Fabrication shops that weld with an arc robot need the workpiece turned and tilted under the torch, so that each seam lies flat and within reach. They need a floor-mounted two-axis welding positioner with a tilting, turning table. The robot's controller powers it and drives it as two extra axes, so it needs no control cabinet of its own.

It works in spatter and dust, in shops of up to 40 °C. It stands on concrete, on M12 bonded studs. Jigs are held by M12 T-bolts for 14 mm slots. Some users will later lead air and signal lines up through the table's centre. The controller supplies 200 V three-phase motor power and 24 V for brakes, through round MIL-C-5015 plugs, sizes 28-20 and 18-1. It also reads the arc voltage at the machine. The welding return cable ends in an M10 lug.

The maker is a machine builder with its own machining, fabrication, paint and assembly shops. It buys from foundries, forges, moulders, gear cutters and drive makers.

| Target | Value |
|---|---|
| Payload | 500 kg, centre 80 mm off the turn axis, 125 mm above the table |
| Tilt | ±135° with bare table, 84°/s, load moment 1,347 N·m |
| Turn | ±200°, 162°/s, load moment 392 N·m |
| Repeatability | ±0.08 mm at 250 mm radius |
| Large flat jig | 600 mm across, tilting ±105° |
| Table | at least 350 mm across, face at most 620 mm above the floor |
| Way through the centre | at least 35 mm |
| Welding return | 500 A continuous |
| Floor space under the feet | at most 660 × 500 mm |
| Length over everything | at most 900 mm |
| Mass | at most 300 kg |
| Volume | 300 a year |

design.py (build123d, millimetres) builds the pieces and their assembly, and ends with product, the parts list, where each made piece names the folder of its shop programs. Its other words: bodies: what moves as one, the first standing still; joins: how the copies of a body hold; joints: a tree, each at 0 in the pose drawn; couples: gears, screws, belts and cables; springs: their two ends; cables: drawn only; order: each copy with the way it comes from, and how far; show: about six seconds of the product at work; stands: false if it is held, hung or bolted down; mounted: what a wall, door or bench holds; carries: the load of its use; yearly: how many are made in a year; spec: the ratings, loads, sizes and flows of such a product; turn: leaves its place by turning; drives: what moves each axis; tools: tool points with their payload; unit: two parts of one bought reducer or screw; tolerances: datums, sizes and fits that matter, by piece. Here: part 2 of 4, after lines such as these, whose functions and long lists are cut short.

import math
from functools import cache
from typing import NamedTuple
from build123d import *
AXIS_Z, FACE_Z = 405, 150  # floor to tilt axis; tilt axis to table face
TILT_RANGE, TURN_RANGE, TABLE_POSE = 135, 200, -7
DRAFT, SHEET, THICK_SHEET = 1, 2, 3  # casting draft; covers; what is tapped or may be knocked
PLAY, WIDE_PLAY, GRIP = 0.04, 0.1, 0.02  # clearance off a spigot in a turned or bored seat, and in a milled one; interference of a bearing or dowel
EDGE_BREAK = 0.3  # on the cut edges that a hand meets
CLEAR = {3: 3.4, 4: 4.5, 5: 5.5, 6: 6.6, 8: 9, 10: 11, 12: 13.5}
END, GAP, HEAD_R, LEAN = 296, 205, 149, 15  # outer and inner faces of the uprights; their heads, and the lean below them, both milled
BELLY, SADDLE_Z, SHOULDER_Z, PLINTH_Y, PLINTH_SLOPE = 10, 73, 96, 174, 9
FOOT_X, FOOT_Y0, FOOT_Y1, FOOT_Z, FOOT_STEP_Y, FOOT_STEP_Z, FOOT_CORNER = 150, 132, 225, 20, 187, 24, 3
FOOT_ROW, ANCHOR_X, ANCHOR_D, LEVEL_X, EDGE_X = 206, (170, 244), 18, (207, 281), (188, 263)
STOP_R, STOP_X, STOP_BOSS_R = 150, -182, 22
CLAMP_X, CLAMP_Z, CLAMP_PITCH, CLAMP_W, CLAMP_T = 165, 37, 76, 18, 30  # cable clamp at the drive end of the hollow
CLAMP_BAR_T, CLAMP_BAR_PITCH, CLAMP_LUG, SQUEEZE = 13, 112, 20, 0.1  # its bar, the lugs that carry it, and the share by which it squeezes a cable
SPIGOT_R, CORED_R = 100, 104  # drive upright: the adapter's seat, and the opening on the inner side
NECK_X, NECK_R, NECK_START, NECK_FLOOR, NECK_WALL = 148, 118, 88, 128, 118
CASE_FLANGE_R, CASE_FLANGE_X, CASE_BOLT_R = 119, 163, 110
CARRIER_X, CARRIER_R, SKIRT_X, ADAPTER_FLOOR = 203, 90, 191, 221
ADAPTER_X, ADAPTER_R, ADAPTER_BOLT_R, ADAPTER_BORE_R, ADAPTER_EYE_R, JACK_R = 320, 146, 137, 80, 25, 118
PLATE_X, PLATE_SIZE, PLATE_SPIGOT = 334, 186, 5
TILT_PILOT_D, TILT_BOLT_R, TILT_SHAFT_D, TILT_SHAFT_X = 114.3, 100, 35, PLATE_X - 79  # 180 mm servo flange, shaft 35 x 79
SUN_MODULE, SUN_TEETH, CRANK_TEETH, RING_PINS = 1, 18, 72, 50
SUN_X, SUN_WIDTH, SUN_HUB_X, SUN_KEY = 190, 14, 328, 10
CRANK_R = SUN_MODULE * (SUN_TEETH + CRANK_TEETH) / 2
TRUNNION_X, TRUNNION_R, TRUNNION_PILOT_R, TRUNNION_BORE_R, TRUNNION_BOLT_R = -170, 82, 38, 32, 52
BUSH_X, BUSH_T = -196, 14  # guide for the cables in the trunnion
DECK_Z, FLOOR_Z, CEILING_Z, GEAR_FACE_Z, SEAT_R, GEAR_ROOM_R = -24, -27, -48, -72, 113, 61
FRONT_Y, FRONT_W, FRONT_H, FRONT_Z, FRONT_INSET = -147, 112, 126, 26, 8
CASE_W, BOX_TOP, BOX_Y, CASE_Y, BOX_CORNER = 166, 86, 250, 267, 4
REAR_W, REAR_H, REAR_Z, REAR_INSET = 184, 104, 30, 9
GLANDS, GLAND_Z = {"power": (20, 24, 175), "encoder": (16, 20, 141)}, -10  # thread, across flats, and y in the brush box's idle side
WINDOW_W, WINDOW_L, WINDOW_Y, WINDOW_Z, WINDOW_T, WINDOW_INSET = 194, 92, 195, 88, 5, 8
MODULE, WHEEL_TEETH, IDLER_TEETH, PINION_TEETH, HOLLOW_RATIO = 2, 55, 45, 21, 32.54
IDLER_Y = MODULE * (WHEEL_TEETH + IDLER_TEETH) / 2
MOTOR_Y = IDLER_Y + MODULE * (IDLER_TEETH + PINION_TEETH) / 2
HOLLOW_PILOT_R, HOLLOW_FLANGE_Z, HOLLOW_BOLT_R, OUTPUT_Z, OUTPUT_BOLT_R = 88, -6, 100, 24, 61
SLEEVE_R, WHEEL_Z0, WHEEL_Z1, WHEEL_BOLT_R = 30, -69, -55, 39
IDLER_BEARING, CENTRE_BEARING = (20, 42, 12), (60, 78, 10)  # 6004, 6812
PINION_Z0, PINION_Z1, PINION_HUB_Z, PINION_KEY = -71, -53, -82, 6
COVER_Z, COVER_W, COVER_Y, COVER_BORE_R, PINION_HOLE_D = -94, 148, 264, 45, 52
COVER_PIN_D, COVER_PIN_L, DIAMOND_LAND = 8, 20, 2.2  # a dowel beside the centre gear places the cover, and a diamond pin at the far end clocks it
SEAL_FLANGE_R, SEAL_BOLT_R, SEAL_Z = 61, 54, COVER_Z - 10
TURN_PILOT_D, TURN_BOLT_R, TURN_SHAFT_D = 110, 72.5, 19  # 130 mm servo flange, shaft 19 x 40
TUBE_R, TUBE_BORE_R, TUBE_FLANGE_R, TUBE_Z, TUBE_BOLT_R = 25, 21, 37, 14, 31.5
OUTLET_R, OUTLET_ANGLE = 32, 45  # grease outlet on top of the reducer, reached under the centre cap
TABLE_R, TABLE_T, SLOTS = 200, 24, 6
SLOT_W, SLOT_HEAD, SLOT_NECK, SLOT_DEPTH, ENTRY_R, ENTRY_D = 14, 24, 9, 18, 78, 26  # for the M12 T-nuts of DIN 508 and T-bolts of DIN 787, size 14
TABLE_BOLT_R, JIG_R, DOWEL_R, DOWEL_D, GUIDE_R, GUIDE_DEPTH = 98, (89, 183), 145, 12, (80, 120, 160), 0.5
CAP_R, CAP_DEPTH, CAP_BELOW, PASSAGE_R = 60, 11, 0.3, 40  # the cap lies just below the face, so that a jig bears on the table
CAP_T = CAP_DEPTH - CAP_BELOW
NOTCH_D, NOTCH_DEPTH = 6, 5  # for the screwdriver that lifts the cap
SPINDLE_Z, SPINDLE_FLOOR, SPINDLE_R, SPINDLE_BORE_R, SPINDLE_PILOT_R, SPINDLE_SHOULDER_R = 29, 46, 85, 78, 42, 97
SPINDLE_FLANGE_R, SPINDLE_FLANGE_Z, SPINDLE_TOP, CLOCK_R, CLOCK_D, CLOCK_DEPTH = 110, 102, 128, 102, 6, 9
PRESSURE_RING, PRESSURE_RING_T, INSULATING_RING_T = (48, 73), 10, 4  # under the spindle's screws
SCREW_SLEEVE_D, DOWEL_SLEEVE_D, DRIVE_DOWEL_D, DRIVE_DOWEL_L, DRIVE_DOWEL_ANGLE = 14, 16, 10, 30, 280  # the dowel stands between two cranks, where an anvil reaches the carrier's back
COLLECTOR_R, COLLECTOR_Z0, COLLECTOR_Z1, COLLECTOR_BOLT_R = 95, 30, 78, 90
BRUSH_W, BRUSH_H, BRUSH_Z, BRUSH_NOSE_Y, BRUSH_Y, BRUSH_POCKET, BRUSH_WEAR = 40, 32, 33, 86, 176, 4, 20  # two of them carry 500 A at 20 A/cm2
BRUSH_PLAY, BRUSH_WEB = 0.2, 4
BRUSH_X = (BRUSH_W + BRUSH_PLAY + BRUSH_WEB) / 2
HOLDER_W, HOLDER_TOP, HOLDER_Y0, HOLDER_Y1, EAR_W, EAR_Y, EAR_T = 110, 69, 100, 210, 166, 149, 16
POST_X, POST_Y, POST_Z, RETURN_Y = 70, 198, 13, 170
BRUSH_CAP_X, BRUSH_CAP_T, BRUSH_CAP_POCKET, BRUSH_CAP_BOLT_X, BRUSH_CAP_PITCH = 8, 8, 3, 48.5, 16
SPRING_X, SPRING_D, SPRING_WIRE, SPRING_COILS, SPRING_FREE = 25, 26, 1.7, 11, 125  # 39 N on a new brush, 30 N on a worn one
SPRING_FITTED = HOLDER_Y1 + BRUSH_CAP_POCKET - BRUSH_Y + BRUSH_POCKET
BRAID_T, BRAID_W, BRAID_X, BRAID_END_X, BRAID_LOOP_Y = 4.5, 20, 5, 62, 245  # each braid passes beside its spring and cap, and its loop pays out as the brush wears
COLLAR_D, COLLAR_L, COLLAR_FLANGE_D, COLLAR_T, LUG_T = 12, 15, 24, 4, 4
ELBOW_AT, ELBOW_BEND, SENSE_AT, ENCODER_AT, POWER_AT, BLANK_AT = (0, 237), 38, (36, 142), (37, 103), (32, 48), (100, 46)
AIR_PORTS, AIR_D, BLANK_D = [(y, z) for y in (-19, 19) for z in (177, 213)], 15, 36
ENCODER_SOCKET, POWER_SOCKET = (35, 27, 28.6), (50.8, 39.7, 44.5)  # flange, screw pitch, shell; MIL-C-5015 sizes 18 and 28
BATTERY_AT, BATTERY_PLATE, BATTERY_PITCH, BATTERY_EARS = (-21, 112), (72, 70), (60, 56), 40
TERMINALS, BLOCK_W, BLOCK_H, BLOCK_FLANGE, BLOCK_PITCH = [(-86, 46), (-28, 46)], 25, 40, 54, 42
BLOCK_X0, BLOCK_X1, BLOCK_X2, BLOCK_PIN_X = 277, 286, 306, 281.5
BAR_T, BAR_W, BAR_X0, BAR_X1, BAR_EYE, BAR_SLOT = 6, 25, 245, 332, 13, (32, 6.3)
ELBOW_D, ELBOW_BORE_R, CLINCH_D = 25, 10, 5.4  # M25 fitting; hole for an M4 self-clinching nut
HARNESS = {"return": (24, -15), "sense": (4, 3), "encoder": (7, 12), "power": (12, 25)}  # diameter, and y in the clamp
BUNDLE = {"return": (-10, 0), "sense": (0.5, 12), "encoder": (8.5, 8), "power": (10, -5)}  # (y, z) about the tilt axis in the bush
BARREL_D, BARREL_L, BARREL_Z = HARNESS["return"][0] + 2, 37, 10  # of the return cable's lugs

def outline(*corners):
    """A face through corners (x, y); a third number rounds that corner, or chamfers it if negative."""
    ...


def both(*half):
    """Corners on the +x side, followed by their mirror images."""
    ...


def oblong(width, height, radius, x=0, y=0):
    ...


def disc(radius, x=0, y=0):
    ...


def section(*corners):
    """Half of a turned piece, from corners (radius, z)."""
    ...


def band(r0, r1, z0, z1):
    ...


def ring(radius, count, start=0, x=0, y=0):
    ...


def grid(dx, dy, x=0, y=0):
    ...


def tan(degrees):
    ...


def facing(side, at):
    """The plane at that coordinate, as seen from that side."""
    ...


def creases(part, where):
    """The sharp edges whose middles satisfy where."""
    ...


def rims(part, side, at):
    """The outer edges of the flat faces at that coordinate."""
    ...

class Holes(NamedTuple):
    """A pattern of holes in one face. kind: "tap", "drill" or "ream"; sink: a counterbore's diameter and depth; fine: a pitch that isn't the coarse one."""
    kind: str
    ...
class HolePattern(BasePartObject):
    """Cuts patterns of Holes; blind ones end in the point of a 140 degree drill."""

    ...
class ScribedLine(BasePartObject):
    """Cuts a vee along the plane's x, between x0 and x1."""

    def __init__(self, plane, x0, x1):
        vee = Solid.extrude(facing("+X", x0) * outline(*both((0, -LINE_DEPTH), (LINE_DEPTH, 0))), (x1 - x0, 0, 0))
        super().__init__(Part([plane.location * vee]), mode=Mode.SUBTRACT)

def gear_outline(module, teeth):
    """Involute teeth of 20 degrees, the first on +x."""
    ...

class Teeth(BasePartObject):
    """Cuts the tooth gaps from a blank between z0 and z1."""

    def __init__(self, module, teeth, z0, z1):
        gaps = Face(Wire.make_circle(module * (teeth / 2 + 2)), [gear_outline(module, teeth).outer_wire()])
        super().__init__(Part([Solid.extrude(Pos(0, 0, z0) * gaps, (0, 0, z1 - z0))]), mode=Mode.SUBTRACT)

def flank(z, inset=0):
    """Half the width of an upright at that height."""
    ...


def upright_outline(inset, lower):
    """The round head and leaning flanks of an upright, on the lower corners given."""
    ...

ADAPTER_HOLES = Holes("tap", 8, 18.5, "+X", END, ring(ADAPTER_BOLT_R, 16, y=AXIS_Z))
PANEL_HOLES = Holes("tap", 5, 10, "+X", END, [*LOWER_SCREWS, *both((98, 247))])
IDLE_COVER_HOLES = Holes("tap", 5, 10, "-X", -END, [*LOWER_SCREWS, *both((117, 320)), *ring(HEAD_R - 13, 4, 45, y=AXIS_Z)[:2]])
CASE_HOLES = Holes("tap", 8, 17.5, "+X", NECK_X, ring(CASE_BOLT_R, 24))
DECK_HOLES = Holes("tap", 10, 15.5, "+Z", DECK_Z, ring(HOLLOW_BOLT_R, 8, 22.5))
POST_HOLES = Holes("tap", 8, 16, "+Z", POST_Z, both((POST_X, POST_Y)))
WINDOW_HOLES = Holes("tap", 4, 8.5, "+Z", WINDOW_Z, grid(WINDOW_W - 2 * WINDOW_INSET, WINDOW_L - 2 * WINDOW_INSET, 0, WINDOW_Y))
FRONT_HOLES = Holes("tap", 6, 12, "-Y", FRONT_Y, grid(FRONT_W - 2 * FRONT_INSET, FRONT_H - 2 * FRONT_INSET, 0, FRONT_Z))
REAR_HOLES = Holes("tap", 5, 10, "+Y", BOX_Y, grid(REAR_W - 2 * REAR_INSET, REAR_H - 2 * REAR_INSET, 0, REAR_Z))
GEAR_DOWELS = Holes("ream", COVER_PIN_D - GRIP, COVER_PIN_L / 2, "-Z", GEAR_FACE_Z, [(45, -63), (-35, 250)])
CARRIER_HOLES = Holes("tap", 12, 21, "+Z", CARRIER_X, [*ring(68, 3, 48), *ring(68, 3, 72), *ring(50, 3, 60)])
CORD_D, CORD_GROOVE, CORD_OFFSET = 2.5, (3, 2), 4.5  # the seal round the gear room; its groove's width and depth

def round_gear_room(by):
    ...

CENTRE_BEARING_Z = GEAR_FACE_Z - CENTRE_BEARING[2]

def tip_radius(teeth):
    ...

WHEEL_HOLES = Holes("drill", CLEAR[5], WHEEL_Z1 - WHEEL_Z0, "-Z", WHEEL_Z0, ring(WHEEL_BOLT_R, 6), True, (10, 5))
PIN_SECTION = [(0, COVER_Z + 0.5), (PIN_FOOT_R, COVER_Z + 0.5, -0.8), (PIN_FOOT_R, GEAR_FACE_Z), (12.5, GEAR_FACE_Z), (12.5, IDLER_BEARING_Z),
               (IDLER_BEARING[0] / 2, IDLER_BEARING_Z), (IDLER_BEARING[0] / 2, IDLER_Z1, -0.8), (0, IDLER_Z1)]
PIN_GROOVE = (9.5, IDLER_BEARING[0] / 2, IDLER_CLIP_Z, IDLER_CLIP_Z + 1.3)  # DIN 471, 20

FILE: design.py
def make_idler_pin():
    with BuildPart() as pin:
        revolve(section(*PIN_SECTION), Axis.Z)
        revolve(band(*PIN_GROOVE), Axis.Z, mode=Mode.SUBTRACT)
    return pin.part


PINION_KEY_R = TURN_SHAFT_D / 2 + 2.8
PINION_SECTION = [(TURN_SHAFT_D / 2, PINION_HUB_Z, -0.5), (16, PINION_HUB_Z, -0.5), (16, PINION_Z0, 0.8), (tip_radius(PINION_TEETH), PINION_Z0, -0.5), (tip_radius(PINION_TEETH), PINION_Z1, -0.5), (TURN_SHAFT_D / 2, PINION_Z1, -0.5)]


def make_pinion():
    with BuildPart() as pinion:
        revolve(section(*PINION_SECTION), Axis.Z)
        extrude(Pos(0, 0, PINION_HUB_Z) * oblong(PINION_KEY_R, PINION_KEY, 0, PINION_KEY_R / 2), amount=PINION_Z1 - PINION_HUB_Z, mode=Mode.SUBTRACT)
        Teeth(MODULE, PINION_TEETH, PINION_Z0, PINION_Z1)
    return pinion.part


WASHER_T = 3
WASHER_SECTION = [(CLEAR[6] / 2, 0), (14, 0), (14, WASHER_T, -0.5), (CLEAR[6] / 2, WASHER_T)]


def make_pinion_washer():
    with BuildPart() as washer:
        revolve(section(*WASHER_SECTION), Axis.Z)
    return washer.part


TUBE_TOP = OUTPUT_Z - 4
TUBE_SECTION = [(TUBE_BORE_R, SEAL_Z - 3, -1), (TUBE_R, SEAL_Z - 3, -1.5), (TUBE_R, TUBE_Z), (TUBE_FLANGE_R, TUBE_Z, -0.5), (TUBE_FLANGE_R, TUBE_TOP, -0.5), (TUBE_BORE_R, TUBE_TOP, -1.5)]
TUBE_HOLES = Holes("drill", CLEAR[5], TUBE_TOP - TUBE_Z, "+Z", TUBE_TOP, ring(TUBE_BOLT_R, 4), True)
OUTLET_ACCESS = Holes("drill", CLEAR[6], TUBE_TOP - TUBE_Z, "+Z", TUBE_TOP, ring(OUTLET_R, 1, OUTLET_ANGLE), True)


def make_centre_tube():
    with BuildPart() as tube:
        revolve(section(*TUBE_SECTION), Axis.Z)
        HolePattern(TUBE_HOLES, OUTLET_ACCESS)
    return tube.part


# ================================================================ Table

OUTPUT_HOLES = Holes("tap", 10, 14.3, "+Z", OUTPUT_Z, ring(OUTPUT_BOLT_R, 9, 20))
OUTPUT_DOWEL = Holes("ream", DRIVE_DOWEL_D - GRIP, 12, "+Z", OUTPUT_Z, ring(OUTPUT_BOLT_R, 1, DRIVE_DOWEL_ANGLE))
INSULATOR_PILOT = SPINDLE_PILOT_R - PLAY
INSULATOR_SECTION = [(TUBE_FLANGE_R + 0.5, TUBE_TOP + 0.5), (INSULATOR_PILOT, TUBE_TOP + 0.5, -0.5), (INSULATOR_PILOT, OUTPUT_Z), (SPINDLE_R + 3, OUTPUT_Z), (SPINDLE_R + 3, SPINDLE_Z),
                     (INSULATOR_PILOT, SPINDLE_Z), (INSULATOR_PILOT, SPINDLE_Z + 5, -0.5), (TUBE_FLANGE_R + 0.5, SPINDLE_Z + 5)]
INSULATOR_HOLES = Holes("drill", 10.5, SPINDLE_Z - OUTPUT_Z, "+Z", SPINDLE_Z, OUTPUT_HOLES.points + OUTPUT_DOWEL.points, True)


def make_insulating_plate():
    with BuildPart() as plate:
        revolve(section(*INSULATOR_SECTION), Axis.Z)
        HolePattern(INSULATOR_HOLES)
    return plate.part


# The spindle's nine screws are tightened to 45 N m, 25 kN each, on conical washers. The pressure ring spreads this to 30 MPa on the laminate,
# and the joint holds 2000 N m by friction. The insulating plate's pilots centre it, and one insulated dowel clocks it.
SPINDLE_WALL = SPINDLE_FLOOR - SPINDLE_Z
INSULATING_RING_SECTION = [(SPINDLE_PILOT_R + 1, 0), (SPINDLE_BORE_R - 0.2, 0, -1.2), (SPINDLE_BORE_R - 0.2, INSULATING_RING_T), (SPINDLE_PILOT_R + 1, INSULATING_RING_T)]
INSULATING_RING_HOLES = Holes("drill", SCREW_SLEEVE_D, INSULATING_RING_T, "+Z", INSULATING_RING_T, OUTPUT_HOLES.points, True)


def make_insulating_ring():
    with BuildPart() as washer:
        revolve(section(*INSULATING_RING_SECTION), Axis.Z)
        HolePattern(INSULATING_RING_HOLES)
    return washer.part


PRESSURE_RING_HOLES = Holes("drill", CLEAR[10], PRESSURE_RING_T, "+Z", PRESSURE_RING_T, OUTPUT_HOLES.points, True)


def make_pressure_ring():
    with BuildPart() as pressure:
        revolve(band(*PRESSURE_RING, 0, PRESSURE_RING_T), Axis.Z)
        HolePattern(PRESSURE_RING_HOLES)
    return pressure.part


def bush_section(bore, outside, length):
    return [(bore / 2, 0), (outside / 2, 0, -0.4), (outside / 2, length), (bore / 2, length)]


SCREW_SLEEVE_SECTION = bush_section(10.4, SCREW_SLEEVE_D - 0.2, SPINDLE_WALL + INSULATING_RING_T - 0.5)
DOWEL_SLEEVE_SECTION = bush_section(DRIVE_DOWEL_D + PLAY, DOWEL_SLEEVE_D + 3 * GRIP, SPINDLE_WALL - 0.5)


def make_screw_sleeve():
    with BuildPart() as tube:
        revolve(section(*SCREW_SLEEVE_SECTION), Axis.Z)
    return tube.part


def make_dowel_sleeve():
    with BuildPart() as tube:
        revolve(section(*DOWEL_SLEEVE_SECTION), Axis.Z)
    return tube.part


TABLE_BOLTS, COLLECTOR_BOLTS = ring(TABLE_BOLT_R, 2 * SLOTS, 15), ring(COLLECTOR_BOLT_R, 8, 22.5)
SPINDLE_SECTION = [(SPINDLE_PILOT_R, SPINDLE_Z, -1), (SPINDLE_R, SPINDLE_Z, -1), (SPINDLE_R, COLLECTOR_Z1), (SPINDLE_SHOULDER_R, COLLECTOR_Z1, -0.5), (SPINDLE_SHOULDER_R, SPINDLE_FLANGE_Z, 3),
                   (SPINDLE_FLANGE_R - PLAY / 2, SPINDLE_FLANGE_Z, -2), (SPINDLE_FLANGE_R - PLAY / 2, SPINDLE_TOP, -0.6), (SPINDLE_BORE_R, SPINDLE_TOP, -1), (SPINDLE_BORE_R, SPINDLE_FLOOR, 1), (SPINDLE_PILOT_R, SPINDLE_FLOOR, -1)]
SPINDLE_TOP_HOLES = [Holes("tap", 8, 19, "+Z", SPINDLE_TOP, TABLE_BOLTS), Holes("ream", CLOCK_D - GRIP / 2, CLOCK_DEPTH, "+Z", SPINDLE_TOP, [(CLOCK_R, 0)])]
COLLECTOR_SCREW_HOLES = Holes("drill", CLEAR[5], SPINDLE_TOP - COLLECTOR_Z1, "+Z", SPINDLE_TOP, COLLECTOR_BOLTS, True, (9.5, 9))
SPINDLE_FLOOR_HOLES = [Holes("drill", SCREW_SLEEVE_D, SPINDLE_WALL, "+Z", SPINDLE_FLOOR, OUTPUT_HOLES.points, True), Holes("ream", DOWEL_SLEEVE_D, SPINDLE_WALL, "+Z", SPINDLE_FLOOR, OUTPUT_DOWEL.points, True)]


def make_spindle():
    with BuildPart() as spindle:
        revolve(section(*SPINDLE_SECTION), Axis.Z)
        HolePattern(*SPINDLE_TOP_HOLES, COLLECTOR_SCREW_HOLES, *SPINDLE_FLOOR_HOLES)
    return spindle.part


COLLECTOR_BORE_R = SPINDLE_R + WIDE_PLAY / 2
COLLECTOR_SECTION = [(COLLECTOR_BORE_R, COLLECTOR_Z0, -0.5), (COLLECTOR_R, COLLECTOR_Z0, -1), (COLLECTOR_R, COLLECTOR_Z1, -0.5), (COLLECTOR_BORE_R, COLLECTOR_Z1, -0.6)]
COLLECTOR_HOLES = Holes("tap", 5, 11, "+Z", COLLECTOR_Z1, COLLECTOR_BOLTS)


def make_collector_ring():  # screwed up against the spindle's shoulder; the current crosses this face, which stays shut as the ring grows hot
    with BuildPart() as collector:
        revolve(section(*COLLECTOR_SECTION), Axis.Z)
        HolePattern(COLLECTOR_HOLES)
    return collector.part


TABLE_Z, SLOT_ANGLE = FACE_Z - TABLE_T, 180 / SLOTS
TABLE_SECTION = [(PASSAGE_R, SPINDLE_TOP), (SPINDLE_FLANGE_R, SPINDLE_TOP), (SPINDLE_FLANGE_R, TABLE_Z, -0.5), (TABLE_R, TABLE_Z, -1), (TABLE_R, FACE_Z, -0.5),
                 (CAP_R, FACE_Z, -0.5), (CAP_R, FACE_Z - CAP_DEPTH), (PASSAGE_R, FACE_Z - CAP_DEPTH)]
TABLE_BOLT_HOLES = Holes("drill", CLEAR[8], TABLE_T, "+Z", FACE_Z, TABLE_BOLTS, True, (14.5, 8.5))
TABLE_PATTERNS = [TABLE_BOLT_HOLES, Holes("tap", 8, TABLE_T, "+Z", FACE_Z, [p for r in JIG_R for p in ring(r, SLOTS)], True),
                  Holes("ream", DOWEL_D, TABLE_T, "+Z", FACE_Z, ring(DOWEL_R, 2), True)]
CLOCK_HOLE = Holes("ream", CLOCK_D + 0.03, CLOCK_DEPTH, "-Z", SPINDLE_TOP, [(-CLOCK_R, 0)])


def make_faceplate():
    tee = outline(*both((SLOT_HEAD / 2, -SLOT_DEPTH), (SLOT_HEAD / 2, -SLOT_NECK), (SLOT_W / 2, -SLOT_NECK), (SLOT_W / 2, -EDGE_BREAK), (SLOT_W / 2 + EDGE_BREAK, 0)))
    with BuildPart() as table:
        revolve(section(*TABLE_SECTION), Axis.Z)
        for k in range(SLOTS):
            extrude(Location((0, 0, FACE_Z), SLOT_ANGLE * (2 * k + 1)) * (facing("+X", ENTRY_R) * tee), amount=TABLE_R, mode=Mode.SUBTRACT)
        chamfer(ShapeList(creases(table.part, lambda c: math.hypot(c.X, c.Y) > TABLE_R - 0.01)).filter_by(Axis.Z), EDGE_BREAK)
        with Locations((0, 0, FACE_Z)), PolarLocations(ENTRY_R, SLOTS, SLOT_ANGLE):
            CounterSinkHole(ENTRY_D / 2, ENTRY_D / 2 + EDGE_BREAK, SLOT_DEPTH, 90)
        for r in GUIDE_R:  # rings for centring the work
            revolve(section((r - GUIDE_DEPTH, FACE_Z), (r, FACE_Z - GUIDE_DEPTH), (r + GUIDE_DEPTH, FACE_Z)), Axis.Z, mode=Mode.SUBTRACT)
        with Locations((CAP_R, 0, FACE_Z)):
            Hole(NOTCH_D / 2, NOTCH_DEPTH)
        HolePattern(*TABLE_PATTERNS, CLOCK_HOLE)
        chamfer(table.edges().filter_by(GeomType.CIRCLE).group_by(Axis.Z)[-1].filter_by(lambda e: e.is_closed), EDGE_BREAK)
    return table.part


CAP_SECTION = [(0, 0), (CAP_R - 0.1, 0, -0.5), (CAP_R - 0.1, CAP_T, -0.5), (0, CAP_T)]
CAP_RING_GROOVE, CAP_PRY_GROOVE = (CAP_R - 2, CAP_R, 1.8, 5.2), (CAP_R - 2, CAP_R, 6.7, 8.7)  # for the 2.5 mm O-ring that holds it, and for a screwdriver's tip


def make_centre_cap():
    with BuildPart() as cap:
        revolve(section(*CAP_SECTION), Axis.Z)
        revolve([band(*CAP_RING_GROOVE), band(*CAP_PRY_GROOVE)], Axis.Z, mode=Mode.SUBTRACT)
    return cap.part


# ================================================================ Welding return

# Each lug is screwed straight to the brass under conical washers; the holder's insulated screws carry no current.
HOLDER_PLAN = outline(*both((HOLDER_W / 2, HOLDER_Y0), (HOLDER_W / 2, EAR_Y, 6), (EAR_W / 2, EAR_Y, 6), (EAR_W / 2, HOLDER_Y1, 6)))
BRUSH_CENTRE, TUNNEL = BRUSH_Z + BRUSH_H / 2, (BRUSH_W + BRUSH_PLAY, BRUSH_H + BRUSH_PLAY)
EAR_HOLES = Holes("drill", COLLAR_D, EAR_T, "-Z", BRUSH_Z, POST_HOLES.points, True)
RETURN_HOLE = Holes("tap", 10, EAR_T, "-Z", BRUSH_Z, [(POST_X, RETURN_Y)], True)
CAP_BOLTS = [(BRUSH_CAP_BOLT_X, s * BRUSH_CAP_PITCH / 2) for s in (-1, 1)]
BRUSH_CAP_HOLES = Holes("tap", 6, 14, "+Y", HOLDER_Y1, both(*[(x, BRUSH_CENTRE + z) for x, z in CAP_BOLTS]))
WEAR_LIMIT_Y, WEAR_SLOT_W = BRUSH_Y - BRUSH_WEAR, 10  # a brush is changed when its end, seen through the slot, reaches the line
WEAR_SLOT = (WEAR_LIMIT_Y - 2, BRUSH_Y + 2)


def make_brush_holder():
    with BuildPart() as holder:
        extrude(Pos(0, 0, BRUSH_Z) * HOLDER_PLAN, amount=EAR_T)
        extrude(Pos(0, 0, BRUSH_Z) * oblong(HOLDER_W, HOLDER_Y1 - HOLDER_Y0, 0, 0, (HOLDER_Y0 + HOLDER_Y1) / 2), amount=HOLDER_TOP - BRUSH_Z)
        for x in (-BRUSH_X, BRUSH_X):
            extrude(facing("+Y", HOLDER_Y1) * oblong(*TUNNEL, 0, x, BRUSH_Z + TUNNEL[1] / 2), amount=HOLDER_Y0 - HOLDER_Y1, mode=Mode.SUBTRACT)
            extrude(Pos(0, 0, HOLDER_TOP) * oblong(WEAR_SLOT_W, WEAR_SLOT[1] - WEAR_SLOT[0] + WEAR_SLOT_W, WEAR_SLOT_W / 2, x, sum(WEAR_SLOT) / 2), amount=-10, mode=Mode.SUBTRACT)
        ScribedLine(Plane((0, WEAR_LIMIT_Y, HOLDER_TOP)), -HOLDER_W / 2, HOLDER_W / 2)
        HolePattern(EAR_HOLES, RETURN_HOLE, BRUSH_CAP_HOLES)
    return holder.part


BRUSH_BED_HOLES = Holes("drill", CLEAR[8], BRUSH_Z - POST_Z, "+Z", BRUSH_Z, POST_HOLES.points, True)


def make_brush_insulator():
    with BuildPart() as insulator:
        extrude(Pos(0, 0, POST_Z) * HOLDER_PLAN, amount=BRUSH_Z - POST_Z)
        HolePattern(BRUSH_BED_HOLES)
    return insulator.part


COLLAR_SECTION = [(4.2, -COLLAR_L), (COLLAR_D / 2 - 0.1, -COLLAR_L, -0.4), (COLLAR_D / 2 - 0.1, 0), (COLLAR_FLANGE_D / 2, 0), (COLLAR_FLANGE_D / 2, COLLAR_T), (4.2, COLLAR_T)]


def make_insulating_collar():  # its screw is tightened to 6 N m on a conical washer, 30 MPa on the flange
    with BuildPart() as collar:
        revolve(section(*COLLAR_SECTION), Axis.Z)
    return collar.part


BRUSH_CAP = oblong(HOLDER_W / 2 - BRUSH_CAP_X, BRUSH_H, 3, (HOLDER_W / 2 + BRUSH_CAP_X) / 2)
SPRING_SEAT = disc(SPRING_D / 2 + 0.5, SPRING_X)
BRUSH_CAP_SCREW_HOLES = Holes("drill", CLEAR[6], BRUSH_CAP_T, "+Z", 0, CAP_BOLTS, True)


def make_brush_cap():  # it leaves the channel's inner side open for the braid, so that a brush comes out with its lug on
    with BuildPart() as cap:
        extrude(BRUSH_CAP, amount=-BRUSH_CAP_T)
        extrude(SPRING_SEAT, amount=-BRUSH_CAP_POCKET, mode=Mode.SUBTRACT)
        HolePattern(BRUSH_CAP_SCREW_HOLES)
    return cap.part


def make_brush_spring():  # the coil's envelope at its fitted length
    with BuildPart() as spring:
        revolve(band(SPRING_D / 2 - SPRING_WIRE, SPRING_D / 2, 0, SPRING_FITTED), Axis.Z)
    return spring.part


BLOCK_NOSE, BLOCK_PLAN = oblong(BLOCK_W, BLOCK_H, 6), oblong(BLOCK_FLANGE, BLOCK_H, 6)
BLOCK_SLOT = oblong(BAR_SLOT[1], BAR_SLOT[0], BAR_SLOT[1] / 2)
BLOCK_HOLES = Holes("tap", 5, END - BLOCK_X1, "+Z", END, both((BLOCK_PITCH / 2, 0)), True)
BLOCK_PIN = [Holes("drill", CLEAR[4], BLOCK_W / 2, "+X", BLOCK_W / 2, [(0, BLOCK_PIN_X)], True), Holes("tap", 4, BLOCK_W / 2, "-X", -BLOCK_W / 2, [(0, BLOCK_PIN_X)], True)]


def make_terminal_block():
    with BuildPart() as block:
        extrude(Pos(0, 0, BLOCK_X0) * BLOCK_NOSE, amount=BLOCK_X2 - BLOCK_X0)
        extrude(Pos(0, 0, BLOCK_X1) * BLOCK_PLAN, amount=END - BLOCK_X1)
        extrude(Pos(0, 0, BLOCK_X0) * BLOCK_SLOT, amount=BLOCK_X2 - BLOCK_X0, mode=Mode.SUBTRACT)
        HolePattern(BLOCK_HOLES, BLOCK_PIN[0])
        HolePattern(BLOCK_PIN[1])
    return block.part


BAR_EYES = (BAR_X0 + BAR_EYE, BAR_X1 - BAR_EYE)


def make_terminal_bar():
    with BuildPart() as bar:
        extrude(oblong(BAR_X1 - BAR_X0, BAR_W, 2, (BAR_X0 + BAR_X1) / 2), amount=BAR_T)
        with Locations(*[(x, 0) for x in BAR_EYES]):
            Hole(CLEAR[10] / 2)
        with Locations((BLOCK_PIN_X, 0)):
            Hole(CLEAR[4] / 2)
    return bar.part


CLAMP_PLAN = outline(*both((CLAMP_PITCH / 2 + 8, 0), (CLAMP_PITCH / 2 + 8, CLAMP_T, 3)))
CLAMP_SCREW_HOLES = Holes("drill", CLEAR[6], CLAMP_T, "+Y", CLAMP_T, both((CLAMP_PITCH / 2, 0)), True)


def make_cable_clamp():  # each notch is shallower than its cable, which it presses on the bar
    with BuildPart() as clamp:
        extrude(CLAMP_PLAN, amount=CLAMP_W / 2, both=True)
        extrude([oblong(d, 2 * (1 - SQUEEZE) * d, d / 2, y) for d, y in HARNESS.values()], amount=CLAMP_W, both=True, mode=Mode.SUBTRACT)
        HolePattern(CLAMP_SCREW_HOLES)
    return clamp.part


CLAMP_BAR_L = CLAMP_BAR_PITCH + 16
CLAMP_BAR_PATTERNS = [Holes("tap", 6, CLAMP_BAR_T, "+Y", 0, CLAMP_SCREW_HOLES.points, True), Holes("drill", CLEAR[6], CLAMP_W, "+Z", CLAMP_W / 2, both((CLAMP_BAR_PITCH / 2, -CLAMP_BAR_T / 2)), True)]


def make_clamp_bar():
    with BuildPart() as bar:
        extrude(oblong(CLAMP_BAR_L, CLAMP_BAR_T, 0, 0, -CLAMP_BAR_T / 2), amount=CLAMP_W / 2, both=True)
        HolePattern(*CLAMP_BAR_PATTERNS)
    return bar.part


# ================================================================ Covers, flat on z = 0


def make_front_cover():
    with BuildPart() as cover:
        extrude(oblong(FRONT_W, FRONT_H, 4, 0, FRONT_Z), amount=SHEET)
        with Locations(*FRONT_HOLES.points):
            Hole(CLEAR[6] / 2)
    return cover.part


def make_rear_cover():
    with BuildPart() as cover:
        extrude(oblong(REAR_W, REAR_H, 4, 0, REAR_Z), amount=SHEET)
        with Locations(*REAR_HOLES.points):
            Hole(CLEAR[5] / 2)
    return cover.part


def make_wear_window():
    with BuildPart() as window:
        extrude(oblong(WINDOW_W, WINDOW_L, 6, 0, WINDOW_Y), amount=WINDOW_T)
        with Locations(*WINDOW_HOLES.points):
            Hole(CLEAR[5] / 2)
    return window.part


LOWER_COVER = [(151, BELLY + 1, 4), (151, 79, 6), (96, 88, 35), (93, 182, 100)]


def make_idle_cover():
    with BuildPart() as cover:
        extrude(upright_outline(6, LOWER_COVER), amount=SHEET)
        chamfer(rims(cover.part, "+Z", SHEET), EDGE_BREAK)
        with Locations(*IDLE_COVER_HOLES.points):
            Hole(CLEAR[5] / 2)
    return cover.part


PANEL_TOP = AXIS_Z - ADAPTER_R - 1
BLOCK_SCREWS = [(y + x, z) for y, z in TERMINALS for x, _ in BLOCK_HOLES.points]
BATTERY_PLATE_SCREWS = grid(*BATTERY_PITCH, *BATTERY_AT)
SOCKET_SCREWS = [*grid(ENCODER_SOCKET[1], ENCODER_SOCKET[1], *ENCODER_AT), *grid(POWER_SOCKET[1], POWER_SOCKET[1], *POWER_AT)]

BATTERY_HOLES = Holes("tap", 3, THICK_SHEET, "+Z", THICK_SHEET, [(BATTERY_AT[0], BATTERY_AT[1] + s * BATTERY_EARS / 2) for s in (-1, 1)], True)


def make_connector_panel():
    with BuildPart() as panel:
        with BuildSketch():
            add(outline(*both(*LOWER_COVER, (flank(PANEL_TOP, 6), PANEL_TOP, 4))))
            add([oblong(BLOCK_W + 0.6, BLOCK_H + 0.6, 6, *at) for at in TERMINALS], mode=Mode.SUBTRACT)
            add(oblong(48, 54, 10, *BATTERY_AT), mode=Mode.SUBTRACT)
            for d, points in ((CLEAR[5], [*PANEL_HOLES.points, *BLOCK_SCREWS]), (AIR_D, AIR_PORTS), (BLANK_D, [BLANK_AT]), (ELBOW_D + 0.4, [ELBOW_AT]), (8.2, [SENSE_AT]),
                              (ENCODER_SOCKET[2] + 0.6, [ENCODER_AT]), (POWER_SOCKET[2] + 0.6, [POWER_AT]), (CLEAR[3], SOCKET_SCREWS), (CLINCH_D, BATTERY_PLATE_SCREWS)):
                with Locations(*points):
                    Circle(d / 2, mode=Mode.SUBTRACT)
        extrude(amount=SHEET)
        chamfer(rims(panel.part, "+Z", SHEET), EDGE_BREAK)
    return panel.part


def make_battery_plate():
    with BuildPart() as plate:
        extrude(oblong(*BATTERY_PLATE, 3, *BATTERY_AT), amount=THICK_SHEET)
        with Locations(*BATTERY_PLATE_SCREWS):
            Hole(CLEAR[4] / 2)
        HolePattern(BATTERY_HOLES)
    return plate.part


# ================================================================ Bought units


class Servo(NamedTuple):
    """An AC servo motor; lengths run from its flange toward the encoder, and its plugs face -y."""
    frame: float
    pilot: float
    bolt_r: float
    bolt: int
    flange: float
    seam: float
    back: float
    cap: float
    shaft: float
    shaft_l: float
    shoulder: float
    key: tuple  # width, height, length, and how far it stands proud
    end_hole: Holes
    plug: float


TILT_SERVO = Servo(180, TILT_PILOT_D, TILT_BOLT_R, 12, 16, 89, 127, 174, TILT_SHAFT_D, PLATE_X - TILT_SHAFT_X, 4, (SUN_KEY, 8, 60, 3),
                   Holes("tap", 8, 25, "-Z", TILT_SHAFT_X - PLATE_X, [(0, 0)]), 12)  # ordered with an M8 end hole for the draw bolt
TURN_SERVO = Servo(130, TURN_PILOT_D, TURN_BOLT_R, 8, 12, 78, 110, 138, TURN_SHAFT_D, PINION_Z1 - 1 - COVER_Z, PINION_HUB_Z - COVER_Z, (PINION_KEY, 6, 20, 2.5),
                   Holes("tap", 6, 15, "-Z", COVER_Z - PINION_Z1 + 1, [(0, 0)]), 28)
PLUG_X, PLUG_OUT, MOTOR_EYES = 12, 30, [(60, -46), (40, 46)]


def servo_outline(servo):
    """Square, with its corners scooped out for the screws; a flat runs along the floor of each scoop."""
    half, scoop, rib = servo.frame / 2, servo.bolt_r / math.sqrt(2) - 0.9 * servo.bolt, 0.7 * servo.bolt
    quarter = [(half, scoop - 3, 2), (scoop + rib, scoop - 1, 3), (scoop - 1, scoop + rib, 3), (scoop - 3, half, 2)]
    return outline(*[(c * x - s * y, s * x + c * y, r) for c, s in ((1, 0), (0, 1), (-1, 0), (0, -1)) for x, y, r in quarter])


def servo_key(servo):
    width, height, length, proud = servo.key
    with BuildPart() as key:
        extrude(facing("+X", servo.shaft / 2 + proud) * oblong(width, length, width / 2, 0, -servo.shoulder - length / 2 - servo.shaft / 6 + 1), amount=-height)
    return key.part


def servo_stator(servo, eyes=()):
    half, gap = servo.frame / 2, 0.3 * servo.frame + 1
    with BuildPart() as stator:
        extrude(Pos(0, 0, servo.flange) * servo_outline(servo), amount=servo.seam - servo.flange)
        chamfer(stator.faces().sort_by(Axis.Z)[0].edges(), 0.8)  # seam at the flange
        extrude(oblong(servo.frame, servo.frame, 0.1 * servo.frame), amount=servo.flange)
        revolve(band(0, servo.pilot / 2 - PLAY / 2, -4, 0), Axis.Z)
        extrude(facing("-Y", -half - 18) * oblong(56, 44, 4, 0, servo.plug + 12), amount=-18)  # terminal box
        for side in (-1, 1):
            extrude(facing("-Y", -half - PLUG_OUT) * disc(9, side * PLUG_X, servo.plug), amount=-12)
        for z, x in eyes:
            with Locations(Location((x, half + 2, z), (90, 0, 0))):
                Cylinder(7, 4)
            with Locations(Location((x, half + 16, z), (0, 65, 0))):
                Torus(12, 3)
        revolve(section((0, -4), (servo.shaft / 2 + 3.05, -4), (servo.shaft / 2 + 3.05, 18), (gap, 18), (gap, servo.seam), (0, servo.seam)), Axis.Z, mode=Mode.SUBTRACT)
        revolve(band(servo.pilot / 2 - PLAY / 2, servo.pilot / 2 + 3.3, 0, 2), Axis.Z, mode=Mode.SUBTRACT)
        HolePattern(Holes("drill", CLEAR[servo.bolt], servo.flange, "+Z", servo.flange, ring(servo.bolt_r, 4, 45), True))
    return stator.part


def screw_head(d, height):
    with BuildPart() as head:
        revolve(section((0, 0), (d / 2, 0), (d / 2, height, -0.4), (0, height)), Axis.Z)
        extrude(Pos(0, 0, height) * hexagon(d / 2), amount=-height / 2, mode=Mode.SUBTRACT)
    return head.part


def servo_brake(servo):
    """The rear housing, with the spring-applied brake round the rotor's disc."""
    z, r = servo.seam, servo.frame / 4 + 1
    with BuildPart() as brake:
        extrude(Pos(0, 0, z) * servo_outline(servo), amount=servo.back - z)
        chamfer(brake.faces().sort_by(Axis.Z)[-1].edges(), 1.5)
        chamfer(brake.faces().sort_by(Axis.Z)[0].edges(), 0.6)
        with Locations(Plane.XY.offset(servo.back)), GridLocations(0.86 * servo.frame, 0.44 * servo.frame, 2, 2):  # sunk heads of the tie screws
            Hole(5.5, 4)
            add(Pos(0, 0, -4) * screw_head(8.5, 3.5))
        revolve(section((0, z), (12.05, z), (12.05, z + 12), (r, z + 12), (r, z + 19), (7, z + 19), (7, servo.back), (0, servo.back)), Axis.Z, mode=Mode.SUBTRACT)
    return brake.part


def servo_encoder(servo):
    z, size, r = servo.back, servo.frame / 2, 0.16 * servo.frame
    with BuildPart() as encoder:
        extrude(Pos(0, 0, z) * oblong(size, 0.85 * size, 5), amount=size / 9)
        extrude(Pos(0, 0, z) * oblong(0.65 * size, size / 2, 4, 0, -0.3 * size), amount=size / 9)
        revolve(section((0, z), (1.4 * r, z), (1.4 * r, z + size / 5, 1.5), (r, z + size / 5), (r, servo.cap, 3), (0, servo.cap)), Axis.Z)
        extrude(Pos(0, 0, servo.cap - 3) * oblong(r, r, 3, 0, -0.7 * r), amount=z + size / 5 - servo.cap + 3)
        revolve(band(r, 1.45 * r, z + size / 5 - 4, z + size / 5 - 2), Axis.Z)  # gasket under the cap's flange
        for x, y in ring(1.35 * r, 4, 45):
            extrude(Pos(0, 0, z) * disc(4.5, x, y), amount=size / 5)
            add(Pos(x, y, z + size / 5) * screw_head(5.5, 3))
        with Locations(*[(x, y, z + size / 9) for x, y in grid(size - 11, 0.85 * size - 11)]):
            add(screw_head(7, 3))
        extrude(Pos(0, 0, z) * disc(r - 4), amount=servo.cap - z - 4, mode=Mode.SUBTRACT)
    return encoder.part


def servo_rotor(servo):
    r, core, z, disc_r = servo.shaft / 2, 0.3 * servo.frame, servo.seam, servo.frame / 4
    with BuildPart() as rotor:
        revolve(section((0, -servo.shaft_l), (r - 0.01, -servo.shaft_l, -1), (r - 0.01, -servo.shoulder), (r + 3, -servo.shoulder), (r + 3, 18.1), (core, 22), (core, z - 4), (12, z - 0.1),
                        (12, z + 12.5), (disc_r, z + 12.5), (disc_r, z + 18.5), (6, z + 18.5), (6, servo.back + 10), (14, servo.back + 10), (14, servo.back + 12), (0, servo.back + 12)), Axis.Z)
        add(servo_key(servo), mode=Mode.SUBTRACT)
        HolePattern(servo.end_hole)
    return rotor.part


def turned(*corners, holes=()):
    with BuildPart() as part:
        revolve(section(*corners), Axis.Z)
        if holes:
            HolePattern(*holes)
    return part.part


def sleeve_section(bore, outside, length, edge):
    return [(bore / 2, 0, -edge), (outside / 2, 0, -edge), (outside / 2, length, -edge), (bore / 2, length, -edge)]


def sleeve(bore, outside, length, edge=0):
    return turned(*sleeve_section(bore, outside, length, edge))


def carrier(lower, upper, pillars, pillar_d, cranks, crank_d):
    """Two flanges (sections), joined by pillars through the discs, and bored for the cranks."""
    z0, z1 = max(c[1] for c in lower), min(c[1] for c in upper)
    with BuildPart() as part:
        revolve([section(*lower), section(*upper)], Axis.Z)
        with Locations(*[(x, y, (z0 + z1) / 2) for x, y in pillars]):
            Cylinder(pillar_d / 2, z1 - z0)
        extrude([Pos(0, 0, min(c[1] for c in lower)) * disc(crank_d / 2 + 0.05, x, y) for x, y in cranks], amount=z1 + 2 - min(c[1] for c in lower), mode=Mode.SUBTRACT)
    return part.part


def cycloid_disc(radius, bore, thickness, pillars, pillar_d, cranks, crank_d):  # lobes and eccentrics are left out
    with BuildPart() as part:
        extrude(disc(radius), amount=thickness)
        for d, points in ((bore, [(0, 0)]), (pillar_d + 4, pillars), (crank_d + 0.1, cranks)):
            with Locations(*points):
                Hole(d / 2)
    return part.part


TILT_INSIDE = (ring(60, 3, 60), 34, ring(CRANK_R, 3), 20)  # pillars and cranks
TILT_RACES, TILT_DISCS, CRANK_GEAR_X = (NECK_FLOOR + 2, 174), (142.1, 158.3), (190.5, 200.5)


def tilt_reducer_case():
    x0, x1, pilot = *TILT_RACES, SPIGOT_R - WIDE_PLAY / 2
    return turned((92, x0), (pilot, x0, -1), (pilot, NECK_X + 2), (SPIGOT_R + 3.3, NECK_X + 2), (SPIGOT_R + 3.3, NECK_X), (CASE_FLANGE_R, NECK_X, -0.5), (CASE_FLANGE_R, CASE_FLANGE_X, -1),
                  (SPIGOT_R, CASE_FLANGE_X), (SPIGOT_R, SKIRT_X - 2, -0.5), (78.05, SKIRT_X - 2), (78.05, x1 + 12), (92, x1 + 12), (92, x1), (86, x1), (86, x0 + 12), (92, x0 + 12),
                  holes=[Holes("drill", CLEAR[8], CASE_FLANGE_X - NECK_X, "+Z", CASE_FLANGE_X, CASE_HOLES.points, True)])


def tilt_reducer_carrier():
    x0, x1, pilot = *TILT_RACES, CARRIER_R - PLAY / 2
    with BuildPart() as part:
        add(carrier([(11, x0 - 1.5), (84, x0 - 1.5), (84, x0 - 0.05), (78, x0 - 0.05), (78, x0 + 12), (11, x0 + 12)],
                    [(11, x1), (78, x1), (78, SKIRT_X - 1.8), (pilot, SKIRT_X - 1.8), (pilot, CARRIER_X - 2), (CARRIER_R - 3.3, CARRIER_X - 2), (CARRIER_R - 3.3, CARRIER_X), (11, CARRIER_X)], *TILT_INSIDE))
        with Locations((0, 0, CARRIER_X)), Locations(*TILT_INSIDE[2]):
            CounterBoreHole(TILT_INSIDE[3] / 2 + 0.05, SUN_MODULE * CRANK_TEETH / 2 + 2.5, CARRIER_X - CRANK_GEAR_X[0] + 0.1)
        HolePattern(CARRIER_HOLES)
    return part.part


def tilt_reducer_crank():
    with BuildPart() as crank:
        extrude(Pos(0, 0, TILT_RACES[0] + 1) * disc(TILT_INSIDE[3] / 2), amount=CARRIER_X - TILT_RACES[0] - 1.1)
        extrude(Pos(0, 0, CRANK_GEAR_X[0]) * gear_outline(SUN_MODULE, CRANK_TEETH), amount=CRANK_GEAR_X[1] - CRANK_GEAR_X[0])
    return crank.part


TURN_INSIDE = (ring(52, 3, 60), 22, ring(54, 3), 14)  # pillars and cranks
TURN_RACES, TURN_DISCS = (-34, 4), (-21.9, -8.7)
CENTRE_TEETH_R, CENTRE_SHOULDER_R, CENTRE_END_PLAY = 33.5, 32, 0.5  # the centre gear's teeth end in a shoulder, which holds it between its two bearings
TUBE_TAPS = Holes("tap", 5, 7.5, "+Z", TUBE_Z, TUBE_HOLES.points)
OUTLET_TAP = Holes("tap", 6, TUBE_Z - TURN_RACES[1], "+Z", TUBE_Z, OUTLET_ACCESS.points, True)
WHEEL_TAPS = Holes("tap", 5, 8, "-Z", WHEEL_Z1, WHEEL_HOLES.points, True)


def turn_reducer_case():
    z0, z1, pilot = *TURN_RACES, HOLLOW_PILOT_R - WIDE_PLAY / 2
    return turned((80, CEILING_Z + 2), (pilot, CEILING_Z + 2, -1), (pilot, DECK_Z + 2), (HOLLOW_PILOT_R + 3.3, DECK_Z + 2), (HOLLOW_PILOT_R + 3.3, DECK_Z), (111, DECK_Z, -0.5), (111, HOLLOW_FLANGE_Z, -1),
                  (90, HOLLOW_FLANGE_Z), (90, z1 + 15, -1), (70.05, z1 + 15), (70.05, z1 + 12), (80, z1 + 12), (80, z1), (76, z1), (76, z0 + 12), (80, z0 + 12),
                  holes=[Holes("drill", CLEAR[10], HOLLOW_FLANGE_Z - DECK_Z, "+Z", HOLLOW_FLANGE_Z, DECK_HOLES.points, True)])


def turn_reducer_carrier():  # ordered with its dowel hole and grease outlet
    z0, z1, seat = *TURN_RACES, CENTRE_BEARING[1] / 2
    with BuildPart() as part:
        add(carrier([(seat, z0 - 0.9), (75, z0 - 0.9), (75, z0 - 0.05), (70, z0 - 0.05), (70, z0 + 12), (SLEEVE_R + 5.5, z0 + 12), (SLEEVE_R + 5.5, z0 + 10), (seat, z0 + 10)],
                    [(TUBE_R + 0.02, z1), (70, z1), (70, z1 + 15.2), (80, z1 + 15.2), (80, OUTPUT_Z), (SPINDLE_PILOT_R, OUTPUT_Z, -0.5), (SPINDLE_PILOT_R, TUBE_TOP), (TUBE_FLANGE_R + 0.5, TUBE_TOP),
                     (TUBE_FLANGE_R + 0.5, TUBE_Z), (TUBE_R + 2.7, TUBE_Z), (TUBE_R + 2.7, TUBE_Z - 1.6), (TUBE_R + 0.02, TUBE_Z - 1.6)], *TURN_INSIDE))
        HolePattern(OUTPUT_HOLES, OUTPUT_DOWEL, TUBE_TAPS, OUTLET_TAP)
    return part.part


def turn_reducer_crank():  # its gear is drawn at the pitch circle
    z, r, gear = TURN_RACES[0], TURN_INSIDE[3] / 2, 54 - CENTRE_TEETH_R - 0.5
    return turned((0, z - 11), (gear, z - 11), (gear, z - 1), (r, z - 1), (r, TURN_RACES[1] + 2), (0, TURN_RACES[1] + 2))


def turn_reducer_input():  # its teeth are drawn at the pitch circle
    bore, r, flange = TUBE_R + 1.5, SLEEVE_R - 0.01, WHEEL_Z1 + WHEEL_TAPS.depth
    teeth, shoulder = TURN_RACES[0] - 1, TURN_RACES[0] - CENTRE_END_PLAY
    return turned((bore, CENTRE_BEARING_Z), (r, CENTRE_BEARING_Z, -0.5), (r, WHEEL_Z1), (45, WHEEL_Z1), (45, flange), (CENTRE_TEETH_R, flange), (CENTRE_TEETH_R, teeth), (CENTRE_SHOULDER_R, teeth),
                  (CENTRE_SHOULDER_R, shoulder), (SLEEVE_R, shoulder), (SLEEVE_R, TURN_RACES[1] - 0.5 - 26), (bore, TURN_RACES[1] - 0.5 - 26), holes=[WHEEL_TAPS])


# ================================================================ Standard parts

CAP_HEADS = {3: (5.5, 2.5), 4: (7, 3), 5: (8.5, 4), 6: (10, 5), 8: (13, 6), 10: (16, 8), 12: (18, 10), 20: (30, 17)}  # head, key
BUTTON_HEADS = {4: (7.6, 2.2, 2.5), 5: (9.5, 2.75, 3), 6: (10.5, 3.3, 4)}  # head, height, key
HEXAGONS = {3: (5.5, 2, 2.4), 6: (10, 4, 5.2), 8: (13, 5.3, 6.8), 10: (16, 6.4, 8.4), 12: (18, 7.5, 10.8)}  # across flats, bolt head, nut
WASHERS = {6: (6.4, 12, 1.6), 10: (10.5, 20, 2), 12: (13, 24, 2.5)}


def hexagon(flats):
    return outline(*ring(flats / math.sqrt(3), 6))


@cache
def cap_screw(d, length):
    head, key = CAP_HEADS[d]
    with BuildPart() as screw:
        revolve(section((0, -length), (d / 2, -length, -0.12 * min(d, 5)), (d / 2, 0), (head / 2, 0), (head / 2, d, -0.09 * d), (0, d)), Axis.Z)
        extrude(Pos(0, 0, d) * hexagon(key), amount=-0.55 * d, mode=Mode.SUBTRACT)
    return screw.part


@cache
def button_screw(d, length):
    head, height, key = BUTTON_HEADS[d]
    with BuildPart() as screw:
        revolve(section((0, -length), (d / 2, -length, -0.12 * min(d, 5)), (d / 2, 0), (head / 2, 0), (head / 2, 0.15 * height), (0.42 * head, 0.7 * height, 0.7 * height), (0.6 * key, height), (0, height)), Axis.Z)
        extrude(Pos(0, 0, height) * hexagon(key), amount=-0.6 * height, mode=Mode.SUBTRACT)
    return screw.part


@cache
def hex_bolt(d, length):
    with BuildPart() as bolt:
        extrude(hexagon(HEXAGONS[d][0]), amount=HEXAGONS[d][1])
        revolve(section((0, -length), (d / 2, -length, -0.6), (d / 2, 0), (0, 0)), Axis.Z)
    return bolt.part


@cache
def nut(d, flats=None, height=None):
    with BuildPart() as part:
        extrude(hexagon(flats or HEXAGONS[d][0]), amount=height or HEXAGONS[d][2])
        Hole(d / 2)
    return part.part


def rod(d, z0, z1, edge):
    return turned((0, z0), (d / 2, z0, -edge), (d / 2, z1, -edge), (0, z1))


def diamond_pin(d, length):
    """Its upper half is relieved to two lands, which face along y."""
    land = math.sqrt(d ** 2 - DIAMOND_LAND ** 2) / 2
    half = DIAMOND_LAND / 2 + land * tan(30)
    with BuildPart() as pin:
        add(rod(d, 0, length, 0.6))
        with BuildSketch(Plane.XY.offset(length / 2)):
            Circle(d)
            add(outline(*both((0, -half / tan(30)), (half, 0), (0, half / tan(30)))), mode=Mode.SUBTRACT)
        extrude(amount=length / 2, mode=Mode.SUBTRACT)
    return pin.part


def grub_screw(d, length):
    with BuildPart() as screw:
        revolve(section((0, -length), (d / 2, -length, -0.6), (d / 2, 0), (0, 0)), Axis.Z)
        extrude(hexagon(d / 2), amount=-d / 2, mode=Mode.SUBTRACT)
    return screw.part


def o_ring(bore, cord):
    with BuildPart() as part:
        Torus((bore + cord) / 2, cord / 2)
    return part.part


def ball_row(bore, outside, width, play=0):
    return Plane.XZ * disc(0.14 * (outside - bore) + play, (bore + outside) / 4, width / 2)


def inner_ring(bore, outside, width):  # with its balls as one row
    with BuildPart() as part:
        revolve([section(*sleeve_section(bore, bore + (outside - bore) / 3, width, 0.4)), ball_row(bore, outside, width)], Axis.Z)
    return part.part


def outer_ring(bore, outside, width):
    with BuildPart() as part:
        revolve(section(*sleeve_section(outside - (outside - bore) / 3, outside, width, 0.4)), Axis.Z)
        revolve(ball_row(bore, outside, width, 0.03), Axis.Z, mode=Mode.SUBTRACT)
    return part.part


def circlip(bore, outside, thickness):
    with BuildPart() as clip:
        revolve(band(bore / 2, outside / 2, 0, thickness), Axis.Z, 335)
    return clip.part


def lip_seal(bore, outside, width):
    r0, r1 = bore / 2, outside / 2
    return turned((r0 + 1, 0), (r1, 0), (r1, width), (r1 - 2, width), (r1 - 2, 2), (r0 + 3, 2), (r0 + 3, width - 1), (r0 - 0.2, width - 2))


def eye_bolt():
    with BuildPart() as eye:
        revolve(section((0, -20.5), (6, -20.5, -0.6), (6, 0), (15, 0), (15, 5, 1), (8, 11), (0, 11)), Axis.Z)
        with Locations(Location((0, 0, 27), (90, 0, 0))):
            Torus(21, 5.5)
    return eye.part


def grease_nipple():
    with BuildPart() as nipple:
        extrude(hexagon(9), amount=4)
        revolve(section((0, -7), (4, -7, -0.6), (4, 0), (3, 4), (2.2, 7), (3.3, 9, 1.5), (2, 11), (0, 11)), Axis.Z)
    return nipple.part


def cable_lug(hole):
    """Its palm lies on z = 0 and its barrel points to -y."""
    with BuildPart() as lug:
        extrude(oblong(26, 38, 5, 0, -6), amount=LUG_T)
        extrude(facing("-Y", -22) * disc(BARREL_D / 2, 0, BARREL_Z), amount=BARREL_L)
        extrude(facing("-Y", -28) * disc(BARREL_D / 2 - 1, 0, BARREL_Z), amount=BARREL_L, mode=Mode.SUBTRACT)
        Hole(hole / 2)
    return lug.part


BRAID_END_L = 10


def braid_end():
    """The pressed angle terminal of a flat braid; its palm lies under z = 0, on the back of a brush cap."""
    near, far = BRUSH_CAP_BOLT_X - 7.5, BRAID_END_X + 5
    with BuildPart() as end:
        extrude(oblong(far - near, BRUSH_H, 3, (near + far) / 2), amount=-LUG_T)
        extrude(oblong(BRAID_T + 4, BRAID_W + 4, 3, BRAID_END_X), amount=-BRAID_END_L)
        extrude(Pos(0, 0, -LUG_T) * oblong(BRAID_T + 0.5, BRAID_W, 1, BRAID_END_X), amount=-BRAID_END_L, mode=Mode.SUBTRACT)
        with Locations(*CAP_BOLTS):
            Hole(CLEAR[6] / 2)
    return end.part


TERMINAL_T = 0.8


def ring_terminal():
    with BuildPart() as terminal:
        extrude([disc(6), oblong(5, 14, 0, 0, -10)], amount=TERMINAL_T)
        extrude(facing("-Y", -10) * disc(2.8, 0, 2.8), amount=8)
        extrude(facing("-Y", -12) * disc(1.9, 0, 2.8), amount=6, mode=Mode.SUBTRACT)
        Hole(3.2)
    return terminal.part


def cord_seal():
    path = round_gear_room(CORD_OFFSET)
    with BuildPart() as seal:
        sweep(Plane(path @ 0, z_dir=path % 0) * disc(CORD_D / 2), path)
    return seal.part


def cable_bush():
    with BuildPart() as bush:
        revolve(section((0, 0), (TRUNNION_BORE_R + 0.3, 0, -1), (TRUNNION_BORE_R + 0.3, BUSH_T, -1), (0, BUSH_T)), Axis.Z)
        for name, (d, _) in HARNESS.items():
            with Locations(BUNDLE[name]):
                Hole((1 - SQUEEZE / 2) * d / 2)
    return bush.part


def brush():
    """Its z runs toward the collector, from the holder's back; turned over, it suits the other channel."""
    with BuildPart() as block:
        extrude(Pos(0, 0, HOLDER_Y1 - BRUSH_Y) * oblong(BRUSH_W, BRUSH_H, 0, BRUSH_X), amount=BRUSH_Y - BRUSH_NOSE_Y)
        with Locations(Location((0, 0, HOLDER_Y1), (90, 0, 0))):
            Hole(COLLECTOR_R)
        extrude(Pos(0, 0, HOLDER_Y1 - BRUSH_Y) * SPRING_SEAT, amount=BRUSH_POCKET, mode=Mode.SUBTRACT)
    return block.part


def gland(name):
    d, flats, _ = GLANDS[name]
    with BuildPart() as part:
        extrude(hexagon(flats), amount=4)
        revolve(section((0, -9), (d / 2, -9), (d / 2, 2), (flats / 2 - 0.5, 4), (flats / 2 - 0.5, 18, 4), (0, 18)), Axis.Z)
        Hole(HARNESS[name][0] / 2)
    return part.part


ELBOW_STRAIGHT = PLATE_X + TILT_SERVO.plug - ELBOW_BEND - END - SHEET


def elbow():
    bend = Axis((0, ELBOW_BEND, ELBOW_STRAIGHT), (-1, 0, 0))
    with BuildPart() as part:
        extrude(hexagon(29), amount=5)
        revolve(section((0, -9), (ELBOW_D / 2, -9), (ELBOW_D / 2, 2), (13, 5), (13, ELBOW_STRAIGHT), (0, ELBOW_STRAIGHT)), Axis.Z)
        Hole(ELBOW_BORE_R)
        revolve(Pos(0, 0, ELBOW_STRAIGHT) * Face(Wire.make_circle(13), [Wire.make_circle(ELBOW_BORE_R)]), bend, 25)
    return part.part


def socket(flange, pitch, shell):
    """A flanged round socket, with its dust cap on."""
    with BuildPart() as part:
        extrude(oblong(flange, flange, 3), amount=3)
        revolve(section((0, -16), (shell / 2, -16), (shell / 2, 9), (shell / 2 + 1.2, 9), (shell / 2 + 1.2, 24, 2), (0, 24)), Axis.Z)
        with Locations(*grid(pitch, pitch)):
            Hole(CLEAR[3] / 2)
    return part.part


def blanking_plug(hole, head):
    return turned((0, -SHEET - 3), (hole / 2 - 0.5, -SHEET - 3), (hole / 2 + 0.6, -SHEET), (hole / 2, -SHEET), (hole / 2, 0), (head / 2, 0), (head / 2, 2.5, 2), (0, 2.5))


def sealing_plug(r):
    return turned((0, -1.5), (r + 3, -1.5), (r + 3, 0), (r + 0.3, 0), (r + 0.3, 9, -1), (r - 2, 9), (r - 2, 0), (0, 0))


def binding_post():
    return turned((0, -14), (4, -14, -0.6), (4, 0), (7, 0), (7, 6), (5, 6), (5, 9), (7.5, 9), (7.5, 14), (6, 14), (6, 22, 1.5), (0, 22))


def battery_pack():
    with BuildPart() as pack:
        extrude(oblong(44, 32, 3), amount=18)
        extrude(oblong(12, BATTERY_EARS + 10, 3), amount=3)
        with Locations(*[(0, s * BATTERY_EARS / 2) for s in (-1, 1)]):
            Hole(CLEAR[3] / 2)
    return pack.part


# ================================================================ Where things sit

CRADLE = Pos(0, 0, AXIS_Z)
TILT = CRADLE * facing("+X", 0).location
TABLE = CRADLE * Rot(0, 0, TABLE_POSE)
MESH = Rot(0, 0, 90)  # a tooth of each turn gear points to the rear
TILT_MOTOR = TILT * Pos(0, 0, PLATE_X)
TURN_MOTOR = CRADLE * Location((0, MOTOR_Y, COVER_Z), (180, 0, -90))  # its plugs face the idle side
IDLER = CRADLE * Pos(0, IDLER_Y)
PANEL, PANEL_FACE = facing("+X", END).location, facing("+X", END + SHEET).location
FLIP = Rot(0, 180, 0)
REAR = CRADLE * facing("+Y", BOX_Y).location
BAR = Location((0, TERMINALS[1][0] + BAR_T / 2, TERMINALS[1][1]), (90, 0, 0))
BAR_LUG = BAR * Pos(BAR_EYES[0]) * Rot(0, 0, -91.4) * FLIP  # aimed at the clamp's notch
EARS = [CRADLE * Pos(x, y, BRUSH_Z + EAR_T) for x, y in POST_HOLES.points]
RETURN = CRADLE * Location((-POST_X, RETURN_Y, BRUSH_Z + EAR_T), -3)  # aimed clear of the collector
CHANNELS = [CRADLE * facing("-Y", HOLDER_Y1).location * Location((0, BRUSH_CENTRE), turn) for turn in (0, 180)]
CLAMP = facing("+X", CLAMP_X + CLAMP_W / 2).location * Pos(0, CLAMP_Z)
EARTH_FAN = (220, 180, 140)  # the ring terminals on the earth point: tilt motor, socket, turn motor
STOP = facing("+X", STOP_X).location * Pos(0, AXIS_Z - STOP_R)
ANCHORS = [Pos(x, s * FOOT_ROW, FOOT_Z) for s in (-1, 1) for x in (-ANCHOR_X[1], ANCHOR_X[0])]
STUD_L, EYE_WASHER_T, STOP_WASHER_T, ANCHOR_WASHER_T = 50, 2, 4.5, 3


def seats(frame, holes, lift=0):
    return [frame * place for place in holes.places(lift)]


def raised(places, lift):
    return [place * Pos(0, 0, lift) for place in places]


def spots(frame, points, lift=0):
    return [frame * Pos(x, y, lift) for x, y in points]


HERE = Location()
COVER_PINS = seats(CRADLE, GEAR_DOWELS, -GEAR_DOWELS.depth)
PIN_LINE = Vector(GEAR_DOWELS.points[1]) - Vector(GEAR_DOWELS.points[0])  # the diamond pin's lands stand square to it
PRESSURE_Z, EARTH_STACK = SPINDLE_FLOOR + INSULATING_RING_T, len(EARTH_FAN) * TERMINAL_T
AT = {
    "Adapter screw": seats(HERE, ADAPTER_HOLES, ADAPTER_X - END),
    "Case screw": seats(CRADLE, CASE_HOLES, CASE_FLANGE_X - NECK_X),
    "Carrier screw": seats(TILT, CARRIER_HOLES, ADAPTER_FLOOR - CARRIER_X),
